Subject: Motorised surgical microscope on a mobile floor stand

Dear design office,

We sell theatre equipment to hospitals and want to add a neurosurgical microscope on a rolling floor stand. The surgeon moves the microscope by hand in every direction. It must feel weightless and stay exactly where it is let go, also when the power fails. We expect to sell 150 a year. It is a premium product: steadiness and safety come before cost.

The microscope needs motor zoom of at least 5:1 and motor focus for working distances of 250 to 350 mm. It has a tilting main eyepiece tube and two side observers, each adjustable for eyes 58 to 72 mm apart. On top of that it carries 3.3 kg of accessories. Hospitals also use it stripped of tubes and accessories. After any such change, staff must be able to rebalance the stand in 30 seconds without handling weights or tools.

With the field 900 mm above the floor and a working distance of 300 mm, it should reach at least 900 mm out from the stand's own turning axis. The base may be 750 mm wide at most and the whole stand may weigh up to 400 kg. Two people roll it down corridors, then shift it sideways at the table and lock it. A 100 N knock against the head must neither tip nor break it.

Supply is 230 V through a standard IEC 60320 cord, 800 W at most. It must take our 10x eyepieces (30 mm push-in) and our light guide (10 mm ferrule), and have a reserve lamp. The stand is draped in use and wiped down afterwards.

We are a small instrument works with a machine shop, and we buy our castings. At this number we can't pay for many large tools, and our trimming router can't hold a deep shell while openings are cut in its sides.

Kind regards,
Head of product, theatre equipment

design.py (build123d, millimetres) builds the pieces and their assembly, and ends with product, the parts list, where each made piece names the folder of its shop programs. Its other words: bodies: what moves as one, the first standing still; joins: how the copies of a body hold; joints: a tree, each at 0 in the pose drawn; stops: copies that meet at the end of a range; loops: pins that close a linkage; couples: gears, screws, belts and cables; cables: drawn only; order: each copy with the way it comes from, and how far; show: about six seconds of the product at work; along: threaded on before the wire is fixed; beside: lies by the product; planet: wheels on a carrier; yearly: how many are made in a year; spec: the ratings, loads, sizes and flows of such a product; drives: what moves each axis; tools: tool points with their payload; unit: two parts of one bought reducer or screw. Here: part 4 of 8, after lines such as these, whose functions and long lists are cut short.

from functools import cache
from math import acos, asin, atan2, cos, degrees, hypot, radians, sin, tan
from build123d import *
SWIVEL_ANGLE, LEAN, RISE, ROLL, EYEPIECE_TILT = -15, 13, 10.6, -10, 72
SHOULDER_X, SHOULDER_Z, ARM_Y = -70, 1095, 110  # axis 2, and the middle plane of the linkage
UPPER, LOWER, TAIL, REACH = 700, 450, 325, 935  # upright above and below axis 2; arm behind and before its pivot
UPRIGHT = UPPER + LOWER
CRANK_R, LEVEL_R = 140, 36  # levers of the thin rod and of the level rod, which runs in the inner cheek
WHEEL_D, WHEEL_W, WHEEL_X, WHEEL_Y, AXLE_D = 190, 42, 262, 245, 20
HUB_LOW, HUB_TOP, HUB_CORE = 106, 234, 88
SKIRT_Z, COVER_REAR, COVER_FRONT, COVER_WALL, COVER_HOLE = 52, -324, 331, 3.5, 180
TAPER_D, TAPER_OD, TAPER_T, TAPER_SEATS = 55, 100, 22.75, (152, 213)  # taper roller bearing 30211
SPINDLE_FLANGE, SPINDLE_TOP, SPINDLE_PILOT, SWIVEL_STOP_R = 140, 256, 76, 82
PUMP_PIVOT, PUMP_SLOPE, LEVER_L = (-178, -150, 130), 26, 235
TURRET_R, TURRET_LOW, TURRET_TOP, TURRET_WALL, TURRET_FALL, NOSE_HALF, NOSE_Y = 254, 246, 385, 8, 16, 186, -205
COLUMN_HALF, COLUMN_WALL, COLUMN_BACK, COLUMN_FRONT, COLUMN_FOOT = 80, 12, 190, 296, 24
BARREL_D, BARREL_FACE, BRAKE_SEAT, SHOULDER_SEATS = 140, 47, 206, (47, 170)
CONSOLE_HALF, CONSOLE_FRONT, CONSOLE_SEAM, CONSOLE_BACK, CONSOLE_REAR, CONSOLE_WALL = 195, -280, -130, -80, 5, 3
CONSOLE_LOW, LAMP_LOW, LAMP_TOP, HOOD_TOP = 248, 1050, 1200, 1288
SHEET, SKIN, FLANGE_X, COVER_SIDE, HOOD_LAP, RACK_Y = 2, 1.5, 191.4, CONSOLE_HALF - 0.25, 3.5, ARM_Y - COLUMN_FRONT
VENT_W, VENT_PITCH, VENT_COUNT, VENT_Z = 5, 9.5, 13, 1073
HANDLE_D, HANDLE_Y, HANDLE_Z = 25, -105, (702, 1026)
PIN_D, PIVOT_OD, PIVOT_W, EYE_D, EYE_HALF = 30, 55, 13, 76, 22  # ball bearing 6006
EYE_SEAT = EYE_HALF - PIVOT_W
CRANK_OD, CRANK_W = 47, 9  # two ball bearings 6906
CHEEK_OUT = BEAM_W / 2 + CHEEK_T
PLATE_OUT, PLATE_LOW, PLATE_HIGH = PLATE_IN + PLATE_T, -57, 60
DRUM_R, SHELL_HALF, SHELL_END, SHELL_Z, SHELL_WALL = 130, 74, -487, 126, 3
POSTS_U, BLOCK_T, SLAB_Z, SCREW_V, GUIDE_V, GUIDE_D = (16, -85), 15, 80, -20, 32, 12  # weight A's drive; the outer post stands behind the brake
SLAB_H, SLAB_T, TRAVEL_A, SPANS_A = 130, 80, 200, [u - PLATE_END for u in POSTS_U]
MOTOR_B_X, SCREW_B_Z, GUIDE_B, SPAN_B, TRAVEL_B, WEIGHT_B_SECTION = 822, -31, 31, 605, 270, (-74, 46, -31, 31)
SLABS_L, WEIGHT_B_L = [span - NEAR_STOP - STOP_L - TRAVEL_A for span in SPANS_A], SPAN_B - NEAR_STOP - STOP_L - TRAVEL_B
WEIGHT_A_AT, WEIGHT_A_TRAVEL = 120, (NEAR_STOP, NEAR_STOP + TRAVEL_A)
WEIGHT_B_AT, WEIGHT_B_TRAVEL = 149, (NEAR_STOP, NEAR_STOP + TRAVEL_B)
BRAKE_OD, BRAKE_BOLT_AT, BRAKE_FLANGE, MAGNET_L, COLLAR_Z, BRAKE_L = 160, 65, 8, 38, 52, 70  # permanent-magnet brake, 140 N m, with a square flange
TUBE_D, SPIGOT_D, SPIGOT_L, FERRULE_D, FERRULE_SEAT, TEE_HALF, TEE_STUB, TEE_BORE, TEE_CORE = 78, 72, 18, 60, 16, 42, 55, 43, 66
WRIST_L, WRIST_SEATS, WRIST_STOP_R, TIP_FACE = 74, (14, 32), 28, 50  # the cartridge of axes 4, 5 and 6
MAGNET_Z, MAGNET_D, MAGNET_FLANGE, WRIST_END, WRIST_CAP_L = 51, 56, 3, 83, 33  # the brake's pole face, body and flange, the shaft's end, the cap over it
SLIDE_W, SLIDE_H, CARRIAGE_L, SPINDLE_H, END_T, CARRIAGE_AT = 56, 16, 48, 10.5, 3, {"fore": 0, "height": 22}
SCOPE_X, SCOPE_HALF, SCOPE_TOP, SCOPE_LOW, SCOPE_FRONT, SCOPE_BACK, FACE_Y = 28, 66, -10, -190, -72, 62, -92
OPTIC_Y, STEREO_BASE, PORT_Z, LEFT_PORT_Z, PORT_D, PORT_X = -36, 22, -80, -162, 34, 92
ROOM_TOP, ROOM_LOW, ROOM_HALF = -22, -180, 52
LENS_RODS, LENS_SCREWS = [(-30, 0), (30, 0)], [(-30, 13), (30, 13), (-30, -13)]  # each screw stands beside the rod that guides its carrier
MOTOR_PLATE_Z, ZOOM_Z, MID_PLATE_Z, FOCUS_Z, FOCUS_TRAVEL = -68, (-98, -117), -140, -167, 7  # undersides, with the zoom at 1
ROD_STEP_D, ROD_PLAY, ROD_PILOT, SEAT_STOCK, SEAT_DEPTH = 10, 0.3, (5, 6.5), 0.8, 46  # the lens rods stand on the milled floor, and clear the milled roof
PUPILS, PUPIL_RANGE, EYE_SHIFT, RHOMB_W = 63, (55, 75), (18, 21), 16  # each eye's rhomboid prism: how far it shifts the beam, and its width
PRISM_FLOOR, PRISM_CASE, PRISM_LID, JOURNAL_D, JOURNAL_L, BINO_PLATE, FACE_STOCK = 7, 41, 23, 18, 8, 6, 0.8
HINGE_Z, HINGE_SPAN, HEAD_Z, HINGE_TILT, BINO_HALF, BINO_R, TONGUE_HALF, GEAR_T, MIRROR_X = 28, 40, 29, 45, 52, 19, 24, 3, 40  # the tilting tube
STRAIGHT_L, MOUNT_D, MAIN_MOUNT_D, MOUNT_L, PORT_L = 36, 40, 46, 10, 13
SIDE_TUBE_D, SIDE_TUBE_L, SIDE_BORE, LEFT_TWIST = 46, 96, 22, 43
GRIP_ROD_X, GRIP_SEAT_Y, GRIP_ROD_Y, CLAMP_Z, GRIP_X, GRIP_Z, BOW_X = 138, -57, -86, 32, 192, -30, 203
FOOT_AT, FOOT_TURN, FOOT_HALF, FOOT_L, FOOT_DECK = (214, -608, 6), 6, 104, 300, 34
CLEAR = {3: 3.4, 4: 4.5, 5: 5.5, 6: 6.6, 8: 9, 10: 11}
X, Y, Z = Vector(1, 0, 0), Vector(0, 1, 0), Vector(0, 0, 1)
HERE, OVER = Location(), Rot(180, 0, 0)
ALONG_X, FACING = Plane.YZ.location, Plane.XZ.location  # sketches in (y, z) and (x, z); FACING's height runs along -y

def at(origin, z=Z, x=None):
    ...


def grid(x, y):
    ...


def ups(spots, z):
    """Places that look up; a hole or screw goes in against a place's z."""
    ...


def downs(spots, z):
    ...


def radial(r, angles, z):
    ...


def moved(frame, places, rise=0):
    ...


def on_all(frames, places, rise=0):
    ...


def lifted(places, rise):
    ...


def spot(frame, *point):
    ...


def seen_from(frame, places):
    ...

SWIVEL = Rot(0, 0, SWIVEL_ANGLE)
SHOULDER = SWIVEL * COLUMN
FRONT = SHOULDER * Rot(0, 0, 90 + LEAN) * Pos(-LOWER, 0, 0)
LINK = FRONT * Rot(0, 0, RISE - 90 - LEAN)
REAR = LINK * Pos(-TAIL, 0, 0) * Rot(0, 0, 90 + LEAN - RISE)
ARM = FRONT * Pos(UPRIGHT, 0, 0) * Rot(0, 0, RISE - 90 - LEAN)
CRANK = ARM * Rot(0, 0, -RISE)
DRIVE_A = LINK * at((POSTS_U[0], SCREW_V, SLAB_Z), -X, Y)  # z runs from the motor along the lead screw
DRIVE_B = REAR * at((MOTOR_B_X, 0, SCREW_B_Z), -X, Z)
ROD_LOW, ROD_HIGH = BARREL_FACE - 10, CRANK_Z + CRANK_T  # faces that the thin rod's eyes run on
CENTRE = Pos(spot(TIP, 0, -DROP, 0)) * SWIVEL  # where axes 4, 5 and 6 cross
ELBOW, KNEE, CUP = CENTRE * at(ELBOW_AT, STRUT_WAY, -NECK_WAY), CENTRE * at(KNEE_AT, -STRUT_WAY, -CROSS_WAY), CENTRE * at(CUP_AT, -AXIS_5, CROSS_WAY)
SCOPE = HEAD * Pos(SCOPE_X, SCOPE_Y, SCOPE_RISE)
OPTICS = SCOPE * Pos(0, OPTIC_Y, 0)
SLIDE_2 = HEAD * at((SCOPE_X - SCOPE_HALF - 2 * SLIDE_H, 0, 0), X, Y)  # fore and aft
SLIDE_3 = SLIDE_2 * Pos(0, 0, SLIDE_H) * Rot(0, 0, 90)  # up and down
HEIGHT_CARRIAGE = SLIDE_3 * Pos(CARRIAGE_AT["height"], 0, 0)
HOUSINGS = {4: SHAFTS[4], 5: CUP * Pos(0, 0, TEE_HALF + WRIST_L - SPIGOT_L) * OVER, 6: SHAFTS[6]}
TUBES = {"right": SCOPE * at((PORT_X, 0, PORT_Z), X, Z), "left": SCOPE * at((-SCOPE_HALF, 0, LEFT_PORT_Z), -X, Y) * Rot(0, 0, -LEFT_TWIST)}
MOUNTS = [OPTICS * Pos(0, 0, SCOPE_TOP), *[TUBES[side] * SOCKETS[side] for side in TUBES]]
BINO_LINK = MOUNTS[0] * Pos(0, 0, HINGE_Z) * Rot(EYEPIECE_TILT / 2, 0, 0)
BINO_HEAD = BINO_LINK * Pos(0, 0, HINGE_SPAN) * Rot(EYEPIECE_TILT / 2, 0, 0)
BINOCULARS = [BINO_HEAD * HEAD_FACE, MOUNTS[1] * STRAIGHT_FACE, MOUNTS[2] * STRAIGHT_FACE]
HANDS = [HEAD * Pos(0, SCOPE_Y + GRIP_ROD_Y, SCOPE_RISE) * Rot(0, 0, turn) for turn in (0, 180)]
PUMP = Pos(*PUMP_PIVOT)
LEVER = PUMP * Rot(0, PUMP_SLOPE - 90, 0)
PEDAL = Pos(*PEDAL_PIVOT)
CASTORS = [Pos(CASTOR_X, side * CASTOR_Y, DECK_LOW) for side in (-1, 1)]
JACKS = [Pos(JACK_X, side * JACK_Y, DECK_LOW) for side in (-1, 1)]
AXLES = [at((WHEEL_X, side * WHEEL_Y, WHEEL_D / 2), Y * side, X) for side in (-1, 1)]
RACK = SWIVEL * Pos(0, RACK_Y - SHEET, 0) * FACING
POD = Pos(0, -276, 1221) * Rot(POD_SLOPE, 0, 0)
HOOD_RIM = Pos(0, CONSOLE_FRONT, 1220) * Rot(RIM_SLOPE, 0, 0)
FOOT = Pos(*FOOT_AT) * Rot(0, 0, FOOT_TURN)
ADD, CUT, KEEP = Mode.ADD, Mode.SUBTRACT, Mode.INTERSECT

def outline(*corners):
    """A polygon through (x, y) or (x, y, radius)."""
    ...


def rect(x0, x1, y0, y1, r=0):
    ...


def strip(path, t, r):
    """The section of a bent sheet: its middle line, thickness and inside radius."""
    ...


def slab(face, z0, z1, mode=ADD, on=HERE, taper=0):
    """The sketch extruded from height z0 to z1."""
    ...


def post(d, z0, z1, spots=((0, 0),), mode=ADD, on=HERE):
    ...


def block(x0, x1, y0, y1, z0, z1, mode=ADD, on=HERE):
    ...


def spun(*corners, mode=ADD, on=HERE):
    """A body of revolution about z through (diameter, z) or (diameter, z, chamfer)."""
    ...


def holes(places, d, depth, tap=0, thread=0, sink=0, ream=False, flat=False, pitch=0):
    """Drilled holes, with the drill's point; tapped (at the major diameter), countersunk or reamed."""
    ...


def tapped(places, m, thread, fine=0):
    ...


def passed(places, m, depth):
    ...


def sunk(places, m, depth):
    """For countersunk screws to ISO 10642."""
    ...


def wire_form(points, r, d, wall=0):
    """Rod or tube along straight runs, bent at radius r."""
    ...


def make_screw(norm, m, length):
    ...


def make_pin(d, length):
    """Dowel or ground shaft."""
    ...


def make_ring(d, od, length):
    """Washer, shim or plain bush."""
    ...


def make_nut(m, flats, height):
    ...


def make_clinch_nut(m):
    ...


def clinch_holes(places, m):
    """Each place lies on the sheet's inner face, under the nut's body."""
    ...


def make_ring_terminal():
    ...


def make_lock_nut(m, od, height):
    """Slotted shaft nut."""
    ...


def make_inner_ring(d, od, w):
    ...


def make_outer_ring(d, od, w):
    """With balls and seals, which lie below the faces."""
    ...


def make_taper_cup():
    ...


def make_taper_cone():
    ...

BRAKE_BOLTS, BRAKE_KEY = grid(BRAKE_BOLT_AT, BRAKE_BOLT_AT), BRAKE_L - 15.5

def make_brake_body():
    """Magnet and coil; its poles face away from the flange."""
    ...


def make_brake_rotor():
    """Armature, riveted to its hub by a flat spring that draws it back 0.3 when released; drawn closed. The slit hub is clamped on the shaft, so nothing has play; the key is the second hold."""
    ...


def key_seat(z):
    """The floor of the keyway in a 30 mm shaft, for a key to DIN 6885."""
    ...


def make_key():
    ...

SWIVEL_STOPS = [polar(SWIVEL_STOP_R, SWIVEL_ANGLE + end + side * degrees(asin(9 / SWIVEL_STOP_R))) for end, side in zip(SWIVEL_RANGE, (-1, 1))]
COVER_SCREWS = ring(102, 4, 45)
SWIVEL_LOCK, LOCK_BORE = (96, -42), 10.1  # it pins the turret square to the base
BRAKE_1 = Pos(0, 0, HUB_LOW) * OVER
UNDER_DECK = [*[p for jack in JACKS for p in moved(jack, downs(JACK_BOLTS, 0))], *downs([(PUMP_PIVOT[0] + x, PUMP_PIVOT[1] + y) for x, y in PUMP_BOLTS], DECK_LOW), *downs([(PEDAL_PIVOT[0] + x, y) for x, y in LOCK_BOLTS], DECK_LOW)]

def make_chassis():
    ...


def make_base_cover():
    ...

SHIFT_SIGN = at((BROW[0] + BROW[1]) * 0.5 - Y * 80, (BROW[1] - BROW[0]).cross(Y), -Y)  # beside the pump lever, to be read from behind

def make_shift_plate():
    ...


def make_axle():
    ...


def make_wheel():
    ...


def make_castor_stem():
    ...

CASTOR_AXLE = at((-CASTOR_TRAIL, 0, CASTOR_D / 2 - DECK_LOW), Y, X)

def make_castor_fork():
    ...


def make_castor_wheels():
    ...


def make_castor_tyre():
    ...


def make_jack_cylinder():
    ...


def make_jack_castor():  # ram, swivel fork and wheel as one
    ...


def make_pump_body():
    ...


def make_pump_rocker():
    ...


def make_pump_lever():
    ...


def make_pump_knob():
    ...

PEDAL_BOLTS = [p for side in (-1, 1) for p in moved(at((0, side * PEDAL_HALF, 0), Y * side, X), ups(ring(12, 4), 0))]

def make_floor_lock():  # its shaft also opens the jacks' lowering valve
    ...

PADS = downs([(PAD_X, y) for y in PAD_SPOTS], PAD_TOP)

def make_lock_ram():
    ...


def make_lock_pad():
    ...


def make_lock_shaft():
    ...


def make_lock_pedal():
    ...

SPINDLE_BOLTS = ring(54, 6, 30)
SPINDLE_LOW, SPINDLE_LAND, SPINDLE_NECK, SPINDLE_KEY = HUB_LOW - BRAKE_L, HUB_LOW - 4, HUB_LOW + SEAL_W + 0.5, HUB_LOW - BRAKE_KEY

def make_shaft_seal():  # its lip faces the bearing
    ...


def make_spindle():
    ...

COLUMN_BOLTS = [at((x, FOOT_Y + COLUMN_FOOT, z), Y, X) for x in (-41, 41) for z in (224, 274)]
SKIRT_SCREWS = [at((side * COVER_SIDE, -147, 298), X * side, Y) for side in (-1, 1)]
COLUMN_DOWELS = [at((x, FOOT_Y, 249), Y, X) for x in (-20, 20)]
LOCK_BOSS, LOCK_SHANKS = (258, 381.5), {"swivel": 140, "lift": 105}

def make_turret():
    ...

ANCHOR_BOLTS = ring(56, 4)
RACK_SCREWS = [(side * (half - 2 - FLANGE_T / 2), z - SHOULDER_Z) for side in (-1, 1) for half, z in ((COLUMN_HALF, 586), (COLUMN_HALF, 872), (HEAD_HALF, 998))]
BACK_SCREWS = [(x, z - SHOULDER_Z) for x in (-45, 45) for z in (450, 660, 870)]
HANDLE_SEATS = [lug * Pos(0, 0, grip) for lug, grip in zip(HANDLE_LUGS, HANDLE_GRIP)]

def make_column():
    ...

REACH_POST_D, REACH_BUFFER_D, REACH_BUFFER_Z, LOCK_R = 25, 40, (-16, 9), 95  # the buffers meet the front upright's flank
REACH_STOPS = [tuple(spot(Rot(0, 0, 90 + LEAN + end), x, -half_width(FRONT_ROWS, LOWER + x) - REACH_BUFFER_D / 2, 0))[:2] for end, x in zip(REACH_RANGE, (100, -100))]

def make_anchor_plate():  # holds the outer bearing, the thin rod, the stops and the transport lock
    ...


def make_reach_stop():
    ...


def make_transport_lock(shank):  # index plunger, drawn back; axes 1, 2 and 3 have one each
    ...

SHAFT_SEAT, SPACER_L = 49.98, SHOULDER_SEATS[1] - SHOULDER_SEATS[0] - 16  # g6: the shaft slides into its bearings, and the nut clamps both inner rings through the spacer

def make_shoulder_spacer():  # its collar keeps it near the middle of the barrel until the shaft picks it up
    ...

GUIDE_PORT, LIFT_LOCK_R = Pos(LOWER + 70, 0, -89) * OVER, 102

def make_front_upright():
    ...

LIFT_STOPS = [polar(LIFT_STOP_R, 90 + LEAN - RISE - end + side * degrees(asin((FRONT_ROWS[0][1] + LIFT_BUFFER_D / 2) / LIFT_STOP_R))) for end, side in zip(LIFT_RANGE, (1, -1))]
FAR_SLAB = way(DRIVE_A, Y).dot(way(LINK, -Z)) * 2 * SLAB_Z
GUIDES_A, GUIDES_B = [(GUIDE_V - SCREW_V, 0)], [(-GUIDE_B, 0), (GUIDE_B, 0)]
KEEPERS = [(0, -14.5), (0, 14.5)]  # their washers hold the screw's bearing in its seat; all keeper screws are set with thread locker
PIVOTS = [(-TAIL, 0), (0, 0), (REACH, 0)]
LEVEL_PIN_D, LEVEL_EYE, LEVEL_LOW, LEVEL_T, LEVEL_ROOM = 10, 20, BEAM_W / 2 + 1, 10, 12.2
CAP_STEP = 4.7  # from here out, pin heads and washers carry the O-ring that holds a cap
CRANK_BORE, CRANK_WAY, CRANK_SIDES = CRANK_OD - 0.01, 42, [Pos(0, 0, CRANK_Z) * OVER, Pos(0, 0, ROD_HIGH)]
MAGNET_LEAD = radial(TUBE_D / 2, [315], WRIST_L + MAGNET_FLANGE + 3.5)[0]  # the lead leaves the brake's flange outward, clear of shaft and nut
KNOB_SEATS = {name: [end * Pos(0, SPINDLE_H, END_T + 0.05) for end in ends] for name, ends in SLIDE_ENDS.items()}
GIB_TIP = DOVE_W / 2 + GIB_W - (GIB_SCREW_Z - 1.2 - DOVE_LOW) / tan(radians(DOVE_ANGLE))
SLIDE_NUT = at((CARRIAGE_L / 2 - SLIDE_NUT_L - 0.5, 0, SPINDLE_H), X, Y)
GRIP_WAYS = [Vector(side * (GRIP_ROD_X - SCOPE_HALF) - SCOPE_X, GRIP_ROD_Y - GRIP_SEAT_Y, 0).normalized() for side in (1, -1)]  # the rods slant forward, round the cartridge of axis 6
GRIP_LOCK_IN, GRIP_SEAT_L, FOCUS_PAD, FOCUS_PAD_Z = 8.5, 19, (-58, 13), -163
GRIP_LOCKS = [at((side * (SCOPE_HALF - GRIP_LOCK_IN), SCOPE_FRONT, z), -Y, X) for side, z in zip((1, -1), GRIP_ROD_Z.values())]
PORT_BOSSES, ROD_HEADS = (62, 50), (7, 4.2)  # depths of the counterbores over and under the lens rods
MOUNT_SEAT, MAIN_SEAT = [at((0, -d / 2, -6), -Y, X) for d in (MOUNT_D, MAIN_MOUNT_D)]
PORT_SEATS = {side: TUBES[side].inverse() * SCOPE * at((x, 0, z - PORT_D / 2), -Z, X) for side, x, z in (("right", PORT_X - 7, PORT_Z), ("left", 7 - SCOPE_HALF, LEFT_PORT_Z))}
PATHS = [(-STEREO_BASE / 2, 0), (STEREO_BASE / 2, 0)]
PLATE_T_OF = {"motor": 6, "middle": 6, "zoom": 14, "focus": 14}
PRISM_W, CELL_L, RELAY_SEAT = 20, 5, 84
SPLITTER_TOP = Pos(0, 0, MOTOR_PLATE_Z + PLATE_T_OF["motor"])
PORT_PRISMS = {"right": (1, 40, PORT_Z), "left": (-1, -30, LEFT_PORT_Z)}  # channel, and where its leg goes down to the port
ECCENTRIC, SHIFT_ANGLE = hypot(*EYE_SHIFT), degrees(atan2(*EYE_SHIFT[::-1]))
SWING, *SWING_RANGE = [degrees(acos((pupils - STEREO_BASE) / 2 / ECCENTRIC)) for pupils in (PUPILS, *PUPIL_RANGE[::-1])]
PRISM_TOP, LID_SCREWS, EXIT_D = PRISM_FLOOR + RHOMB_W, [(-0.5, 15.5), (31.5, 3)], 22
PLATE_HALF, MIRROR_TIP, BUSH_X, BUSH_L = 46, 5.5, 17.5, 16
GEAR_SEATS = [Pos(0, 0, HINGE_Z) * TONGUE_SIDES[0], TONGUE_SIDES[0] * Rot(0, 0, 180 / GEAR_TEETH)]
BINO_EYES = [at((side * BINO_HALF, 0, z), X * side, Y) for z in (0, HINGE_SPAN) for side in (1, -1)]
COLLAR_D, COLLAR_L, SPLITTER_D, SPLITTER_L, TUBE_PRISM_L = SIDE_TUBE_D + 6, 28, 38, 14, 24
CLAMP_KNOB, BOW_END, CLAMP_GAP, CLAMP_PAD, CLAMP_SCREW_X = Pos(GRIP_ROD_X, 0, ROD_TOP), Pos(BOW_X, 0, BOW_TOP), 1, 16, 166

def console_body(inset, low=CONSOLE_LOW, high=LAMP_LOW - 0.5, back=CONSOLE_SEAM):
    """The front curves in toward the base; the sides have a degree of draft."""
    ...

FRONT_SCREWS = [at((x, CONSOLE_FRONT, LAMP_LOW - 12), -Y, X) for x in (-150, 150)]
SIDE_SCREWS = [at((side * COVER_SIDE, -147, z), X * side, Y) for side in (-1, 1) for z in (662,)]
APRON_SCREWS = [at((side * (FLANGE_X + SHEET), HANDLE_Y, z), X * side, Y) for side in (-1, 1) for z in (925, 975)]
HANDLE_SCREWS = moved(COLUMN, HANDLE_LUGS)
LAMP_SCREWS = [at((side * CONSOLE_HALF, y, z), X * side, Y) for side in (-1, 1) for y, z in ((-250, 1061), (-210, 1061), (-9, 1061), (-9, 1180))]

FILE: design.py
HOOD_SCREWS = [at((side * (CONSOLE_HALF + HOOD_LAP), -140, LAMP_TOP - 5.5), X * side, Y) for side in (-1, 1)] + [at((x, CONSOLE_REAR + HOOD_LAP, LAMP_TOP - 5.5), Y, X) for x in (-160, 120)]
INLET = at((-FLANGE_X, -108, 430), -X, Y)
FOOT_SOCKET = at((-FLANGE_X, -108, 520), -X, Y)
HOOK = at((FLANGE_X, -105, 815), X, Z)
GUIDE_SOCKETS = [at((x, CONSOLE_REAR, 1092), Y, X) for x in (115, 160)]  # of the xenon and the halogen lamp
STOP_BUTTON = at((160, CONSOLE_REAR, 1152), Y, X)
BOW_HANDLES = [at((CONSOLE_HALF, y, 1130), X, Z) for y in (-232, -24)] + [HOOD_RIM * Pos(184, y, 0) * Rot(0, 0, 90) for y in (62, 225)]
BOW_FEET = [(-28, 0), (28, 0)]


def behind(screws, depth):
    return [p * Pos(0, 0, -depth) * OVER for p in screws]


BACK_NUTS = behind(SIDE_SCREWS, COVER_SIDE - FLANGE_X + SHEET) + behind(APRON_SCREWS, 2 * SHEET)
RACK_NUTS = behind(FRONT_SCREWS, CONSOLE_WALL + SHEET) + behind([p for p in LAMP_SCREWS if p.position.Y < -100], SKIN + SHEET)
LAMP_NUTS = behind([p for p in LAMP_SCREWS if p.position.Y > -100], SKIN + SHEET)
HOOD_NUTS = behind(HOOD_SCREWS[:2], HOOD_LAP + SKIN) + behind(HOOD_SCREWS[2:], HOOD_LAP + SHEET)
EARTH_STUDS = {"main": at((-100, RACK_Y, 432), -Y, -X), "back": at((-166, CONSOLE_BACK + SHEET, 490), -Y, -Z), "shelf": at((-166, -205, LAMP_LOW), Z, -Y), "lamp": at((-82, CONSOLE_FRONT, 1183), Y, -X)}


def stud_holes(*names):
    for name in names:
        post(4, -1, 3, mode=CUT, on=EARTH_STUDS[name])


@cache
def make_console_cover():
    with BuildPart() as cover:
        add(console_body(0))
        add(console_body(CONSOLE_WALL), mode=CUT)
        passed(FRONT_SCREWS + SIDE_SCREWS + SKIRT_SCREWS, 4, CONSOLE_WALL + 0.5)
    return cover.part


def channel(half, back, tips, t=SHEET, r=2):
    """A U of sheet by its outer faces."""
    middle = back + (t / 2 if tips > back else -t / 2)
    return strip([(t / 2 - half, tips), (t / 2 - half, middle), (half - t / 2, middle), (half - t / 2, tips)], t, r)


@cache
def make_console_back():
    with BuildPart() as back:
        slab(channel(FLANGE_X, CONSOLE_BACK + SHEET, -158), TURRET_TOP + 5, HANDLE_Z[1] + 16)
        post(160, 60, 100, [(SHOULDER_X, SHOULDER_Z)], CUT, FACING)
        post(CLEAR[5], 60, 100, [(SHOULDER_X + x, SHOULDER_Z + y) for x, y in BACK_SCREWS], CUT, FACING)
        slab(rect(-13.7, 13.7, -24, 24, 1), -5, 1, CUT, INLET)  # cut-out for an IEC 60320 C14 inlet with switch and fuse
        post(16.2, -5, 1, mode=CUT, on=FOOT_SOCKET)
        for place in HANDLE_SCREWS:
            post(CLEAR[8], -5, 1, mode=CUT, on=place)
        post(CLEAR[3], -5, 1, BOW_FEET, CUT, HOOK)
        clinch_holes(BACK_NUTS, 4)
        stud_holes("back")
    return back.part


APRON_SLOPE = 28
APRON = Pos(0, CONSOLE_BACK + SHEET + 3, 900) * Rot(-APRON_SLOPE, 0, 0)


@cache
def make_apron():
    """Closes the lamp housing's overhang from below."""
    corner = lambda y, z: (lambda p: (p.Y, p.Z))(spot(APRON, 0, y, z))
    with BuildPart() as apron:
        slab(channel(FLANGE_X + SHEET, 0, -200), -100, 200, on=APRON)
        slab(outline(corner(1, 0), corner(1, 163), corner(-10, 163), (CONSOLE_SEAM + 1, LAMP_LOW - 1), (CONSOLE_SEAM + 1, 900, 4), corner(-10, 0)), -CONSOLE_HALF, CONSOLE_HALF, KEEP, ALONG_X)
        slab(rect(SHOULDER_X - 62, SHOULDER_X + 62, 128, 200, 20), -1, 5, CUT, APRON * FACING)  # round the shoulder
        for place in APRON_SCREWS:
            post(CLEAR[4], -5, 1, mode=CUT, on=place)
        post(CLEAR[8], -8, 0, mode=CUT, on=HANDLE_SCREWS[1])
    return apron.part


TRANSFORMER_AT, SUPPLY_AT, XENON_SUPPLY_AT, FILTER_AT = (50, 505), (0, 655), (0, 790), (-110, 525)
SUPPLY_BOLTS, XENON_SUPPLY_BOLTS, FILTER_BOLTS = grid(97, 45), grid(110, 50), [(0, -30), (0, 30)]
CONTROL_BOARD, DRIVER_BOARD = RACK * Pos(-80, 938, 6), RACK * Pos(82, 938, 6)
BOARD_SIZE, BOARD_HOLES = (140, 100), grid(64, 44)
CONTROL_PLUGS = {"link": (62, 0), "keypad": (-40, 42), "foot": (-40, -42), "lamp": (-62, 18), "xenon": (-14, -42), "halogen": (-10, 42)}
DRIVER_PLUGS = {"link": (-62, 0), "supply": (50, -41), "brake 1": (-51, -42), "brake 2": (-51, 42), "brake 3": (-35, 42), "head": (-16, 42), "weight A": (11, 42), "weight B": (42, 42), "stop": (63, 22)}
RACK_FIXINGS = [(x + u, z + v) for (x, z), bolts in ((SUPPLY_AT, SUPPLY_BOLTS), (XENON_SUPPLY_AT, XENON_SUPPLY_BOLTS), (FILTER_AT, FILTER_BOLTS)) for u, v in bolts]
STANDOFFS = seen_from(RACK, [p for board in (CONTROL_BOARD, DRIVER_BOARD) for p in moved(board, ups(BOARD_HOLES, -8))])
RACK_PORTS, SHELF_PORT = [(60, 1018, 40), (145, 435, 20), (-160, 450, 20)], (-130, -215)
LAMP_DECK = LAMP_LOW + SHEET
LAMP_BOLTS_AT = [(-50, -250), (50, -250), (-50, -218), (50, -218), (130, -250), (130, -218)]


@cache
def make_rack():  # carries the supplies and boards, and on its shelf the lamps
    face, lip, side = RACK_Y - SHEET / 2, CONSOLE_FRONT + CONSOLE_WALL + SHEET / 2, CONSOLE_HALF - SKIN
    with BuildPart() as rack:
        slab(strip([(face, 410), (face, LAMP_LOW + SHEET / 2), (lip, LAMP_LOW + SHEET / 2), (lip, LAMP_LOW - 22)], SHEET, 2), -175, 175, on=ALONG_X)
        slab(channel(side, LAMP_LOW, LAMP_LOW + 19), 198, 262, on=FACING)
        wall = Pos(0, RACK_Y, 0) * FACING
        post(CLEAR[5], 0, SHEET, [(SHOULDER_X + x, SHOULDER_Z + y) for x, y in RACK_SCREWS], CUT, wall)
        post(CLEAR[4], 0, SHEET, RACK_FIXINGS, CUT, wall)
        post(CLEAR[8], 0, SHEET, [TRANSFORMER_AT], CUT, wall)
        post(4.2, 0, SHEET, [(p.position.X, p.position.Y) for p in STANDOFFS], CUT, wall)
        for x, z, d in RACK_PORTS:
            post(d, 0, SHEET, [(x, z)], CUT, wall)
        post(CLEAR[4], LAMP_LOW, LAMP_DECK, LAMP_BOLTS_AT, CUT)
        post(25, LAMP_LOW, LAMP_DECK, [SHELF_PORT], CUT)
        clinch_holes(RACK_NUTS, 4)
        stud_holes("main", "shelf")
    return rack.part


def vents(x0, x1, on):
    with BuildSketch() as slots:
        with Locations(*[((x0 + x1) / 2, VENT_Z + k * VENT_PITCH) for k in range(VENT_COUNT)]):
            SlotOverall(x1 - x0, VENT_W)
    extrude(on * slots.sketch, amount=4, both=True, mode=CUT)


DOOR_HALF, DOOR_Z = 68, (1068, 1190)


@cache
def make_lamp_housing():
    with BuildPart() as housing:
        slab(channel(CONSOLE_HALF, CONSOLE_FRONT, CONSOLE_REAR - 1, SKIN, 10), LAMP_LOW, LAMP_TOP)
        front = Pos(0, CONSOLE_FRONT, 0) * FACING
        slab(rect(-DOOR_HALF, DOOR_HALF, *DOOR_Z, 3), -4, 4, CUT, front)
        for side in (-1, 1):
            vents(side * 130 - 35, side * 130 + 35, front)
            for y in (-222, -158, -94):
                vents(y, y + 54, Pos(side * CONSOLE_HALF, 0, 0) * ALONG_X)
        for place in LAMP_SCREWS:
            post(CLEAR[4], -4, 1, mode=CUT, on=place)
        for place in BOW_HANDLES[:2]:
            post(CLEAR[3], -4, 1, BOW_FEET, CUT, place)
        clinch_holes(HOOD_NUTS[:2], 3)
        stud_holes("lamp")
    return housing.part


@cache
def make_lamp_back():
    with BuildPart() as back:
        slab(channel(CONSOLE_HALF - SKIN, CONSOLE_REAR, -16), LAMP_LOW, LAMP_TOP)
        slab(rect(SHOULDER_X - 74, SHOULDER_X + 74, 900, SHOULDER_Z + 74, 73), -10, 0, CUT, FACING)
        for place in GUIDE_SOCKETS:
            post(16.2, -5, 1, mode=CUT, on=place)
        post(22.3, -5, 1, mode=CUT, on=STOP_BUTTON)
        clinch_holes(LAMP_NUTS, 4)
        clinch_holes(HOOD_NUTS[2:], 3)
    return back.part


HOOD_WALL, HOOD_FILLET, TRAY_FRONT, TRAY_LOW, TRAY_DRAFT = 3, 1.5, -178, 1226, 4  # inside corners have half the wall, outside corners one wall more


def top_rim(body, least):
    """The edges round the faces above the tray's floor that look upward."""
    rim = [edge for face in body.faces() if face.normal_at().Z > least and face.center().Z > TRAY_LOW + 1 for edge in face.edges()]
    return [edge for edge in rim if rim.count(edge) == 1]


def hood_body(inset):
    """A rim that rises to the rear, the sloping pod of the key panel, and a tray behind it."""
    half, low, g = CONSOLE_HALF + HOOD_LAP - inset, LAMP_TOP - 11, HOOD_LAP - inset
    crest, cove = HOOD_FILLET + HOOD_WALL - inset, HOOD_FILLET + inset
    with BuildPart() as tray:
        slab(rect(-164 - inset, 164 + inset, TRAY_FRONT - inset, -18 + inset, 12 + inset), HOOD_TOP, TRAY_LOW - inset, taper=TRAY_DRAFT)
        fillet(tray.edges().group_by(Axis.Z)[0], cove)
    with BuildPart() as pod:
        slab(rect(inset - 168, 168 - inset, -279 + inset, -150, 8 - inset), low + 12, HOOD_TOP - inset, taper=2)
        block(-250, 250, -100, 200, -inset, 100, CUT, POD)
        block(-250, 250, 0, 100, -120, 20, CUT, Pos(0, TRAY_FRONT - inset, HOOD_TOP) * Rot(TRAY_DRAFT, 0, 0))  # its back is the tray's front wall
        fillet([edge for edge in pod.faces().sort_by(Axis.Y)[-1].edges() if edge.bounding_box().size.Z > 1], 8 - inset)
        fillet(pod.edges().group_by(Axis.Z)[-1].sort_by(Axis.Y)[0], 8 - inset)
        fillet(top_rim(pod, 0.5), crest)
    with BuildPart() as foot:  # where the pod's sides stand on the rim
        add(pod.part)
        block(-180, 180, 0, 110, -10, -inset, on=HOOD_RIM)
        block(-180, 180, 20, 97, -10, 10, KEEP, HOOD_RIM)
        fillet([edge for edge in foot.edges() if 150 < abs(edge.center().X) < 175 and edge.length > 70 and abs(spot(HOOD_RIM.inverse(), *edge.center()).Z + inset) < 1e-3], cove)
    with BuildPart() as body:
        slab(outline((-half, CONSOLE_FRONT - g, 14.5 - inset), (half, CONSOLE_FRONT - g, 14.5 - inset), (half, CONSOLE_REAR + g, 6 - inset), (-half, CONSOLE_REAR + g, 6 - inset)), low, HOOD_TOP - inset, taper=1)
        block(-250, 250, -100, 400, -inset, 100, CUT, HOOD_RIM)
        fillet(body.edges().group_by(Axis.Z)[-1].sort_by(Axis.Y)[0], 10 - inset)
        add(tray.part, mode=CUT)
        fillet(top_rim(body, 0.9), crest)
        add([pod.part, foot.part])
    return body.part


@cache
def hood_moulding():
    with BuildPart() as hood:
        add(hood_body(0))
        add(hood_body(HOOD_WALL), mode=CUT)
    return hood.part


@cache
def make_hood():
    with BuildPart() as hood:
        add(hood_moulding())
        passed(HOOD_SCREWS, 3, 4)
        passed([p for handle in BOW_HANDLES[2:] for p in moved(handle, ups(BOW_FEET, 0))], 3, 4)
        holes([POD * Pos(0, 50, 0)], 12, 4)  # for the keypad's tail
    return hood.part


KEYS = [(x, y) for x in (-58, -2) for y in (33, 68)] + [(-138, 33), (-88, 33), (68, 33), (68, 68), (100, 68), (138, 68)]


@cache
def make_keypad():
    with BuildPart() as keypad:
        slab(rect(-157, 157, 12, 88, 9), 0, 1)
    return keypad.part


@cache
def make_panel_key():
    with BuildPart() as key:
        slab(rect(-9, 9, -9, 9, 2), 0, 1.2)
    return key.part


@cache
def make_bow_handle():
    (left, _), (right, _) = BOW_FEET
    with BuildPart() as handle:
        add(wire_form([(left, 0, 0), (left, 0, 22), (right, 0, 22), (right, 0, 0)], 7, 6))
        post(3, 0, 8, BOW_FEET, CUT)
    return handle.part


HANDLE_PATH = [(-FLANGE_X - SHEET, 0, HANDLE_Z[1]), (-290, 0, HANDLE_Z[1]), (-414, 0, 995), (-358, 0, HANDLE_Z[0]), (-FLANGE_X, 0, HANDLE_Z[0])]
HANDLE_BEND, HANDLE_WALL = 50, 2


@cache
def make_handle():
    with BuildPart() as handle:
        add(wire_form(HANDLE_PATH, HANDLE_BEND, HANDLE_D, HANDLE_WALL))
    return handle.part


@cache
def make_case(width, height, depth, m, bolts):
    """A bought electrical unit, with tapped holes in the face that it stands on."""
    with BuildPart() as case:
        slab(rect(-width / 2, width / 2, -height / 2, height / 2, 3), 0, depth)
        post(m, 0, 10, bolts, CUT)
    return case.part


@cache
def make_transformer():
    with BuildPart() as toroid:
        revolve(FACING * outline((4, 0), (72, 0, 12), (72, 62, 12), (0, 62), (0, 20), (4, 20)), Axis.Z)
    return toroid.part


@cache
def make_xenon_lamp():
    with BuildPart() as lamp:
        block(-74, 74, -268, -206, 0, 140)
        post(4, 0, 10, LAMP_BOLTS_AT[:4], CUT)
    return lamp.part


@cache
def make_lamp_fan():
    with BuildPart() as fan:
        block(-166, -74, -268, -243, 26, 118)
        post(86, 243, 268, [(-120, 72)], CUT, FACING)
        post(36, 245, 266, [(-120, 72)], on=FACING)
        with Locations(FACING * Pos(-120, 72, 255)), PolarLocations(30, 7), Locations(Rot(35, 0, 0)):
            Box(29, 20, 1.5)
    return fan.part

@cache
def make_lamp_door():
    with BuildPart() as door:
        slab(rect(-62, 62, 21, 136, 12), 268, 271, on=FACING)
    return door.part


@cache
def make_door_fitting(width, height):
    with BuildPart() as fitting:
        slab(rect(-width / 2, width / 2, -height / 2, height / 2, 2), 0, 5)
    return fitting.part


@cache
def make_mains_inlet():
    with BuildPart() as inlet:
        slab(rect(-15.5, 15.5, -26, 26, 2), 0, 3)
        slab(rect(-13.6, 13.6, -23.9, 23.9, 1), -20, 0)
        block(-14.2, 14.2, -6, 6, -5, -SHEET)  # snaps
        block(-11, 11, -21, -3, -13, 3, CUT)
        block(-9, 9, 9, 21, 3, 6)  # rocker
    return inlet.part


@cache
def make_mains_plug():
    with BuildPart() as plug:
        block(-11.06, 11.06, -21, -3, -13, 3)
        slab(rect(-12, 12, -22, -2, 4), 3, 32, taper=4)
        post(12, 32, 48, [(0, -12)])
    return plug.part


@cache
def make_foot_plug():
    with BuildPart() as plug:
        spun((15, 2.2), (20, 2.2), (20, 30), (10, 44), (0, 44), (0, 10), (15, 10))
    return plug.part


@cache
def make_foot_socket():
    with BuildPart() as socket:
        spun((0, -14), (16, -14), (16, 0), (20, 0), (20, 2), (15, 2), (15, 10), (0, 10))
    return socket.part


@cache
def make_guide_socket():
    with BuildPart() as socket:
        spun((0, -22), (16, -22, 0.5), (16, 0), (22, 0), (22, 4, 1), (10, 4, 0.5), (10, -14), (0, -14))
    return socket.part


@cache
def make_guide_plug():
    with BuildPart() as plug:
        spun((0, -14), (10.02, -14, 0.5), (10.02, 4), (16, 4), (16, 26), (9, 40), (0, 40))
    return plug.part


@cache
def make_stop_button():  # with its two normally closed contacts
    with BuildPart() as button:
        spun((0, -47), (20, -47, 1), (20, -14), (22, -14), (22, 0), (29, 0), (29, 8), (22, 8), (22, 18), (40, 20), (40, 27, 2), (0, 31))
    return button.part


@cache
def make_board(width, height, spots):
    with BuildPart() as board:
        slab(rect(-width / 2, width / 2, -height / 2, height / 2), 0, 1.6)
        post(3.2, 0, 1.6, spots, CUT)
    return board.part


# ---------------------------------------------------------------- foot panel
FOOT_BUTTONS = [(side * x, y, z) for x, y, z in ((82, 130, 64), (84, 52, 54), (84, -112, 58)) for side in (-1, 1)]
FOOT_ROCKERS = [(0, 30, FOOT_DECK), (0, -100, FOOT_DECK)]
FOOT_SCREWS = grid(FOOT_HALF - 8, FOOT_L / 2 - 8) + [(side * (FOOT_HALF - 8), 5) for side in (-1, 1)]
SEAL_T, SOLE_H, FOOT_SOLES = 1, 5, grid(FOOT_HALF - 24, FOOT_L / 2 - 24)
FOOT_PORT = at((-FOOT_HALF, -120, 16), -X, Y)


def foot_pad(face, top, r):
    with BuildPart() as pad:
        slab(face, SHEET, top)
        fillet(pad.edges().group_by(Axis.Z)[-1], r)
    return pad.part


def foot_body(inset):
    half, end, blend_r = FOOT_HALF - inset, FOOT_L / 2 - inset, 4 - inset
    pads = [foot_pad(rect(-half, half, -end, end, 8 - inset), FOOT_DECK - inset, blend_r), foot_pad(rect(-half, half, 116 + inset, end, 8 - inset), 54 - inset, blend_r),
            *[foot_pad(rect(*sorted((half * x / abs(x), x - (20 - inset) * x / abs(x))), y - 20 + inset, y + 20 - inset, 8 - inset), z - inset, blend_r) for x, y, z in FOOT_BUTTONS]]
    with BuildPart() as body:
        add(pads)
        slab(outline((-38 + inset, SHEET), (-10 - inset, SHEET), (-10 - inset, 66 - inset, 10 - inset), (-38 + inset, 66 - inset, 10 - inset)), -half, half, on=ALONG_X)  # foot rest
    return body.part


@cache
def foot_casting():
    with BuildPart() as casting:
        add(foot_body(0))
        add(foot_body(3), mode=CUT)
        for x, y in grid(1, 1):  # screw bosses in the corners
            near, far = (x * (FOOT_HALF - 13), y * (FOOT_L / 2 - 13)), (x * (FOOT_HALF - 2), y * (FOOT_L / 2 - 2))
            slab(outline((*near, 4), (far[0], near[1]), (*far, 6), (near[0], far[1])), SHEET, FOOT_BUTTONS[0][2] - 2 if y > 0 else FOOT_DECK - 2)
        for x, y in FOOT_SCREWS[4:]:
            slab(rect(x - 6, x + 6, y - 5, y + 5, 3), SHEET, FOOT_DECK - 2)
        for x, y, z in FOOT_BUTTONS + FOOT_ROCKERS:
            post(14, z - 4, z + 1, [(x, y)], CUT)
    return casting.part


@cache
def make_foot_housing():
    with BuildPart() as housing:
        add(foot_casting())
        tapped(downs(FOOT_SCREWS, SHEET), 3, 9)
        holes([FOOT_PORT], 10, 4)
    return housing.part


@cache
def make_foot_plate():
    with BuildPart() as plate:
        slab(rect(-FOOT_HALF, FOOT_HALF, -FOOT_L / 2, FOOT_L / 2, 8), 0, SHEET)
        sunk(downs(FOOT_SCREWS, 0), 3, SHEET + 0.5)
    return plate.part


@cache
def make_foot_seal():  # drawn squeezed
    with BuildPart() as seal:
        slab(rect(-FOOT_HALF, FOOT_HALF, -FOOT_L / 2, FOOT_L / 2, 8), SHEET, SHEET + SEAL_T)
        slab(rect(4 - FOOT_HALF, FOOT_HALF - 4, 4 - FOOT_L / 2, FOOT_L / 2 - 4, 4), SHEET, SHEET + SEAL_T, CUT)
    return seal.part


@cache
def make_cord_grip():
    with BuildPart() as grip:
        spun((6, -7), (10, -7), (11.2, -3), (10, -3), (10, 0), (15, 0), (15, 3), (9, 18), (6, 18))
    return grip.part


@cache
def make_terminal_strip():
    with BuildPart() as terminals:
        block(-9, 9, -32, 32, 0, 12)
    return terminals.part


@cache
def make_foot_button():
    with BuildPart() as button:
        spun((0, -18), (13.8, -18), (13.8, -6), (14.8, -3), (13.8, -3), (13.8, 0), (28, 0), (28, 3, 1), (20, 3), (20, 7, 2), (0, 7.5))
    return button.part


@cache
def make_foot_rocker():
    with BuildPart() as rocker:
        slab(rect(-61, 61, -28, 28, 5), 0, 16, taper=8)
        spun((0, -18), (13.8, -18), (13.8, -6), (14.8, -3), (13.8, -3), (13.8, 0), (0, 0))
        for x in (-38, 38):
            block(x - 11, x + 11, -9, 9, 16, 17)
    return rocker.part


# ---------------------------------------------------------------- places of the assembly
def both(frame, z):
    """Two places that look away from a link's middle plane."""
    return [frame * Pos(0, 0, z), frame * OVER * Pos(0, 0, z)]


def bushes(frames, guides, length):
    return on_all(frames, downs(guides, 20) + ups(guides, length - 20))


TURNED = Rot(0, 180, 0)
TAPERS = [Pos(0, 0, TAPER_SEATS[1]), Pos(0, 0, TAPER_SEATS[0]) * OVER]
SHOULDER_BEARINGS = [SHOULDER * Pos(0, 0, SHOULDER_SEATS[0] + 16) * OVER, SHOULDER * Pos(0, 0, SHOULDER_SEATS[1])]
BRAKE_2 = SHOULDER * Pos(0, 0, BRAKE_SEAT)
SHOULDER_SHAFT, FRONT_EYE, REAR_EYES = FRONT * Pos(LOWER, 0, 0), FRONT * Pos(UPRIGHT, 0, 0), [REAR, REAR * Pos(UPRIGHT, 0, 0)]
BRAKE_HUBS = [SWIVEL * Pos(0, 0, HUB_LOW) * TURNED, SHOULDER_SHAFT * Pos(0, 0, BRAKE_SEAT), FRONT * OVER * Pos(0, 0, PLATE_OUT)]
SIDES_A = [DRIVE_A, DRIVE_A * Pos(0, FAR_SLAB, POSTS_U[0] - POSTS_U[1])]
SLABS_A, SLAB_B = lifted(SIDES_A, WEIGHT_A_AT), DRIVE_B * Pos(0, 0, WEIGHT_B_AT)
SCREW_A, SCREW_B = DRIVE_A * Rot(0, 0, 180), DRIVE_B * Rot(0, 0, 90)
END_A, END_B = DRIVE_A * Pos(0, 0, SPANS_A[0]), DRIVE_B * Pos(0, 0, SPAN_B)
BUSHES_A = [p for frame, length in zip(SLABS_A, SLABS_L) for p in bushes([frame], GUIDES_A, length)]
FAR_STOPS_A = [p for side, span in zip(SIDES_A, SPANS_A) for p in moved(side, downs(GUIDES_A, span))]
KEEPER_SEATS = on_all([END_B, END_A], [*downs(KEEPERS, 0), Pos(0, 0, 7)])
REACH_POSTS, LIFT_POSTS = moved(SHOULDER, ups(REACH_STOPS, 0)), moved(LINK, ups(LIFT_STOPS, 0))
LOCKS = {"swivel": SWIVEL * Pos(*SWIVEL_LOCK, LOCK_BOSS[1]), "lift": LINK * Pos(0, LIFT_LOCK_R, -SHELL_Z - 0.5) * OVER}
CRANK_BEARINGS = moved(CRANK, CRANK_SIDES, -CRANK_W)
TEE_CAPS = on_all([ELBOW, KNEE, CUP], [OVER], TEE_HALF)
FOOT_PLATE = FOOT * Pos(0, 0, -SEAL_T)
ARM_PINS = moved(ARM, ups(PIVOTS, 0))
PIN_TOPS = [pin * Pos(0, 0, top) for pin, top in zip(ARM_PINS, (CHEEK_OUT, ROD_HIGH, CHEEK_OUT))]
PIVOT_CAPS = [pin * Pos(0, 0, top + 0.5) for pin, top in zip(ARM_PINS, (CHEEK_OUT, ROD_HIGH, CHEEK_OUT))] + on_all(ARM_PINS, [OVER], CHEEK_OUT + 0.5)
CAP_RINGS = lifted(PIN_TOPS + on_all(ARM_PINS, [OVER], CHEEK_OUT), CAP_STEP + 1.25)
LEVEL_ROD = CRANK * Pos(0, LEVEL_R, LEVEL_LOW) * Rot(0, 0, RISE)
FORE_KNOBS, HEIGHT_KNOBS = moved(SLIDE_2, KNOB_SEATS["fore"]), moved(SLIDE_3, KNOB_SEATS["height"])
KNOB_WASHERS, SLIDE_NUTS = lifted(FORE_KNOBS + HEIGHT_KNOBS, -0.05), [SLIDE_2 * SLIDE_NUT, HEIGHT_CARRIAGE * SLIDE_NUT]
GIB_RISE = GIB_TIP + 8 - SLIDE_W / 2
CARRIERS = [OPTICS * Pos(0, 0, ZOOM_Z[0]), OPTICS * Pos(0, 0, ZOOM_Z[1] + PLATE_T_OF["zoom"]) * TURNED, OPTICS * Pos(0, 0, FOCUS_Z)]
LENS_PLATES = [OPTICS * Pos(0, 0, MOTOR_PLATE_Z), OPTICS * Pos(0, 0, MID_PLATE_Z)]
LENS_MOTORS = moved(LENS_PLATES[0], ups(LENS_SCREWS, PLATE_T_OF["motor"]))
MIRROR_PLACES = [*moved(MOUNTS[0], [at((side * STEREO_BASE / 2, 0, HINGE_Z), X * side, -Z) for side in (1, -1)]), *moved(BINO_HEAD, [at((side * STEREO_BASE / 2, 0, 0), X * side, Z) for side in (1, -1)])]
ARM_MIRRORS = moved(BINO_LINK, [at((side * MIRROR_X, 0, z), -X * side, Z * toward) for z, toward in ((0, 1), (HINGE_SPAN, -1)) for side in (1, -1)])
HINGE_BUSHES, HINGE_PLUGS = moved(BINO_LINK, BINO_EYES, BUSH_X - BINO_HALF), moved(BINO_LINK, BINO_EYES, -3)
GEARS = [MOUNTS[0] * GEAR_SEATS[0], BINO_HEAD * GEAR_SEATS[1]]
TUBE_LENSES = on_all(MOUNTS[1:], ups(PATHS, 0.5 - MOUNT_L))
EYES = [(face * Pos(side * STEREO_BASE / 2, 0) * Rot(0, 0, side * (SWING - SHIFT_ANGLE)), side) for face in BINOCULARS for side in (1, -1)]
RHOMBOIDS = [eye * Pos(0, 0, PRISM_FLOOR) * Rot(0, 0, 90 + side * (SHIFT_ANGLE - 90)) for eye, side in EYES]
LIDS = [eye * (Pos(0, 0, PRISM_CASE) if side > 0 else Pos(0, 0, PRISM_CASE + PRISM_LID) * TURNED) for eye, side in EYES]
LID_SEATS = [eye * Pos(side * x, y, PRISM_CASE + PRISM_LID) for eye, side in EYES for x, y in LID_SCREWS]
EYEPIECES = [eye * Pos(side * EYE_SHIFT[0], EYE_SHIFT[1], PRISM_CASE + PRISM_LID) for eye, side in EYES]
SWING_SCREWS = [eye * Pos(side * EYE_SHIFT[0], EYE_SHIFT[1], -BINO_PLATE) * OVER for eye, side in EYES]
PORT_SCREWS = [TUBES[side] * PORT_SEATS[side] * Pos(0, 0, 20 - 3) for side in TUBES]
MOUNT_SCREWS = [mount * cone * Pos(0, 0, length - 2.5) for mount, cone, length in zip(MOUNTS, (MAIN_SEAT, MOUNT_SEAT, MOUNT_SEAT), (40, 12, 12))]
TUBE_PRISMS, PUPIL_SPLITTERS = [[mount * Pos(0, 0, -depth) for mount in MOUNTS[1:]] for depth in (SIDE_TUBE_L, MOUNT_L + 1 + SPLITTER_L)]
FIRST_RELAYS = [OPTICS * SPLITTER_TOP * at((channel * STEREO_BASE / 2, PRISM_W / 2, PRISM_W / 2), Y, X) for channel, *_ in PORT_PRISMS.values()]
SECOND_RELAYS = [TUBE_PRISMS[0] * Pos(0, 0, TUBE_PRISM_L), TUBES["left"] * Pos(0, 0, RELAY_SEAT) * OVER]
ROD_SCREWS = moved(OPTICS, ups(LENS_RODS, ROOM_TOP - ROD_PLAY - ROD_PILOT[1]) + downs(LENS_RODS, SCOPE_LOW + ROD_HEADS[1] + 12))
CLAMPS, JAWS = [[hand * at((0, 0, CLAMP_Z), Y * side * toward, X) for hand, side in zip(HANDS, (1, -1))] for toward in (-1, 1)]
CLAMP_LEVERS = [jaw * Pos(CLAMP_SCREW_X, 0, CLAMP_PAD) * Rot(0, 0, -90 * side) for jaw, side in zip(JAWS, (1, -1))]
GRIP_SET_SCREWS = [SCOPE * lock * Pos(0, 0, SCOPE_FRONT - GRIP_SEAT_Y + 8 + (6 + (GRIP_LOCK_IN - 2.4) * w.Y) / abs(w.X)) for lock, w in zip(GRIP_LOCKS, GRIP_WAYS)]
FOCUS_STOPS = [OPTICS * Pos(*LENS_RODS[0], z) for z in (ROOM_LOW, FOCUS_Z + PLATE_T_OF["focus"] + FOCUS_TRAVEL)]
HANGING = CENTRE * Pos(0, 0, 55)
PLATE = SWIVEL * Pos(0, 0, LAMP_DECK)
DOOR = PLATE * FACING * Pos(0, 0, 271)
HALOGEN_AT, HALOGEN_BOLTS = (130, -234), [(0, -16), (0, 16)]
HANDLE = SWIVEL * Pos(0, HANDLE_Y, 0)
HANDLE_ENDS = [HANDLE * at(HANDLE_PATH[k], -X, Y) for k in (-1, 0)]
WRIST_BEARINGS = [Pos(0, 0, WRIST_SEATS[0] + 12) * OVER, Pos(0, 0, WRIST_SEATS[1])]
CAP_PLUG, CAP_LINER = HOUSINGS[6] * Pos(0, 0, WRIST_L - SPIGOT_L + WRIST_CAP_L - 3), HOUSINGS[6] * MAGNET_LEAD * Pos(0, 0, -3.3)


if __name__ == "__main__":
    assembly = Compound(children=[
        HERE * make_chassis(),  # Chassis-1
        *[p * make_axle() for p in AXLES],  # Axle
        *[p * make_castor_stem() for p in CASTORS],  # Castor stem
        *[p * make_castor_fork() for p in CASTORS],  # Castor fork
        *[p * make_castor_wheels() for p in on_all(CASTORS, [CASTOR_AXLE])],  # Castor wheels
        *[p * make_castor_tyre() for p in on_all(CASTORS, both(CASTOR_AXLE, 0))],  # Castor tyre
        *[p * make_jack_cylinder() for p in JACKS],  # Jack cylinder
        *[p * make_jack_castor() for p in JACKS],  # Jack castor
        PUMP * make_pump_body(),  # Pump-1
        LEVER * make_pump_rocker(),  # Pump rocker-1
        PEDAL * make_floor_lock(),  # Floor lock-1
        PEDAL * make_lock_shaft(),  # Floor lock shaft-1
        PEDAL * make_lock_ram(),  # Floor lock ram-1
        *[PEDAL * p * make_lock_pad() for p in PADS],  # Floor lock pad
        *[p * make_screw("ISO4762", 8, 25) for p in lifted(UNDER_DECK, 10)],  # Deck screw
        PEDAL * make_lock_pedal(),  # Lock pedal-1
        *[p * make_screw("ISO7380", 6, 12) for p in moved(PEDAL, PEDAL_BOLTS)],  # Pedal screw
        *[p * make_pin(10, 40) for p in ups(SWIVEL_STOPS, HUB_TOP - 19)],  # Swivel stop pin
        HERE * make_base_cover(),  # Base cover-1
        *[p * make_screw("ISO7380", 5, 12) for p in ups(COVER_SCREWS, HUB_TOP + COVER_WALL)],  # Base cover screw
        SHIFT_SIGN * make_shift_plate(),  # Shift plate-1
        *[p * make_wheel() for p in AXLES],  # Wheel
        *[p * make_ring(8.4, 28, 2) for p in lifted(AXLES, WHEEL_W - 5.8)],  # Wheel washer
        *[p * make_screw("ISO7380", 8, 16) for p in lifted(AXLES, WHEEL_W - 3.8)],  # Wheel screw
        LEVER * make_pump_lever(),  # Pump lever-1
        LEVER * Pos(0, 0, LEVER_L) * make_pump_knob(),  # Pump knob-1
        *[p * make_taper_cup() for p in TAPERS],  # Swivel bearing cup
        *[p * make_taper_cone() for p in TAPERS],  # Swivel bearing cone
        SWIVEL * make_turret(),  # Turret-1
        SWIVEL * make_spindle(),  # Spindle-1
        *[p * make_screw("ISO10642", 10, 35) for p in moved(SWIVEL, downs(SPINDLE_BOLTS, 240))],  # Spindle screw
        *[p * make_pin(8, 40) for p in moved(SWIVEL, radial(SPINDLE_FLANGE / 2 - 20, [0], 248))],  # Swivel pin
        Pos(0, 0, TAPER_SEATS[0] - TAPER_T) * OVER * make_lock_nut(TAPER_D, 75, 11),  # Spindle nut-1
        Pos(0, 0, HUB_LOW) * make_shaft_seal(),  # Spindle seal-1
        SWIVEL * key_seat(SPINDLE_KEY) * make_key(),  # Key-1
        BRAKE_1 * make_brake_body(),  # Flanged brake-1
        BRAKE_HUBS[0] * make_brake_rotor(),  # Flanged brake rotor-1
        *[p * make_screw("ISO4762", 8, 20) for p in moved(BRAKE_1, ups(BRAKE_BOLTS, BRAKE_FLANGE))],  # Flanged brake screw
        LOCKS["swivel"] * make_transport_lock(LOCK_SHANKS["swivel"]),  # Swivel lock-1
        *[p * make_pin(10, 30) for p in moved(SHOULDER, COLUMN_DOWELS, -15)],  # Column dowel
        SHOULDER * make_column(),  # Column-1
        *[p * make_screw("ISO4762", 10, 45) for p in moved(SHOULDER, COLUMN_BOLTS)],  # Column screw
        SWIVEL * make_console_back(),  # Console back-1
        *[p * make_clinch_nut(4) for p in moved(SWIVEL, BACK_NUTS)],  # Clinch nut
        SWIVEL * EARTH_STUDS["back"] * make_pin(4, 12),  # Earth stud-1
        SWIVEL * EARTH_STUDS["back"] * Pos(0, 0, SHEET) * make_ring_terminal(),  # Earth terminal-1
        SWIVEL * EARTH_STUDS["back"] * Pos(0, 0, SHEET + 1.6) * make_nut(4, 7, 5),  # Earth nut-1
        SWIVEL * make_apron(),  # Apron-1
        *[p * make_screw("ISO7380", 4, 6) for p in moved(SWIVEL, APRON_SCREWS)],  # Apron screw
        HANDLE * make_handle(),  # Handle-1
        *[p * make_ring(8, HANDLE_D - 2 * HANDLE_WALL, 20) for p in HANDLE_ENDS],  # Handle insert
        SHOULDER * HANDLE_SEATS[0] * make_screw("ISO4762", 8, 70),  # Handle screw-1
        SHOULDER * HANDLE_SEATS[1] * make_screw("ISO4762", 8, 45),  # Short handle screw-1
        *[p * make_bow_handle() for p in [SWIVEL * HOOK]],  # Bow handle
        *[p * make_screw("ISO7380", 3, 8) for p in on_all([SWIVEL * HOOK], downs(BOW_FEET, -SHEET))],  # Bow handle screw
        SWIVEL * INLET * make_mains_inlet(),  # Mains inlet-1
        SWIVEL * FOOT_SOCKET * make_foot_socket(),  # Foot panel socket-1
        SWIVEL * FOOT_SOCKET * OVER * Pos(0, 0, SHEET) * make_nut(16, 19, 2.5),  # Socket nut-1
        *[p * make_screw("ISO7380", 5, 12) for p in moved(SHOULDER, downs(BACK_SCREWS, COLUMN_BACK - SHEET))],  # Console back screw
        *[p * make_inner_ring(50, 80, 16) for p in SHOULDER_BEARINGS],  # Shoulder bearing inner ring
        *[p * make_outer_ring(50, 80, 16) for p in SHOULDER_BEARINGS],  # Shoulder bearing outer ring
        SHOULDER * Pos(0, 0, SHOULDER_SEATS[1] - SPACER_L) * make_shoulder_spacer(),  # Shoulder spacer-1
        SHOULDER * make_anchor_plate(),  # Anchor plate-1
        *[p * make_screw("ISO10642", 8, 25) for p in moved(SHOULDER, downs(ANCHOR_BOLTS, ROD_LOW))],  # Anchor screw
        *[p * make_reach_stop() for p in REACH_POSTS],  # Reach stop
        *[p * make_screw("ISO10642", 10, 30) for p in lifted(REACH_POSTS, BARREL_FACE)],  # Reach stop screw
        *[p * make_ring(REACH_POST_D - 0.6, REACH_BUFFER_D, REACH_BUFFER_Z[1] - REACH_BUFFER_Z[0]) for p in lifted(REACH_POSTS, REACH_BUFFER_Z[0])],  # Reach buffer
        SHOULDER * Pos(0, LOCK_R, BARREL_FACE) * make_ring(17, 30, 3),  # Lock washer-1
        SHOULDER * Pos(0, LOCK_R, BARREL_FACE + 3) * make_transport_lock(26),  # Transport lock-1
        SWIVEL * make_lamp_back(),  # Lamp housing back-1
        *[p * make_clinch_nut(4) for p in moved(SWIVEL, LAMP_NUTS)],  # Clinch nut
        *[p * make_clinch_nut(3) for p in moved(SWIVEL, HOOD_NUTS[2:])],  # Hood nut
        *[p * make_guide_socket() for p in moved(SWIVEL, GUIDE_SOCKETS)],  # Light guide socket
        *[p * make_nut(16, 19, 2.5) for p in moved(SWIVEL, behind(GUIDE_SOCKETS, SHEET))],  # Socket nut
        SWIVEL * GUIDE_SOCKETS[0] * make_guide_plug(),  # Light guide plug-1
        SWIVEL * STOP_BUTTON * make_stop_button(),  # Stop button-1
        SWIVEL * behind([STOP_BUTTON], SHEET)[0] * make_nut(22, 27, 5),  # Stop button nut-1
        FRONT * make_front_upright(),  # Front upright-1
        *[p * make_inner_ring(PIN_D, PIVOT_OD, PIVOT_W) for p in both(FRONT_EYE, EYE_SEAT)[:1]],  # Pivot bearing inner ring
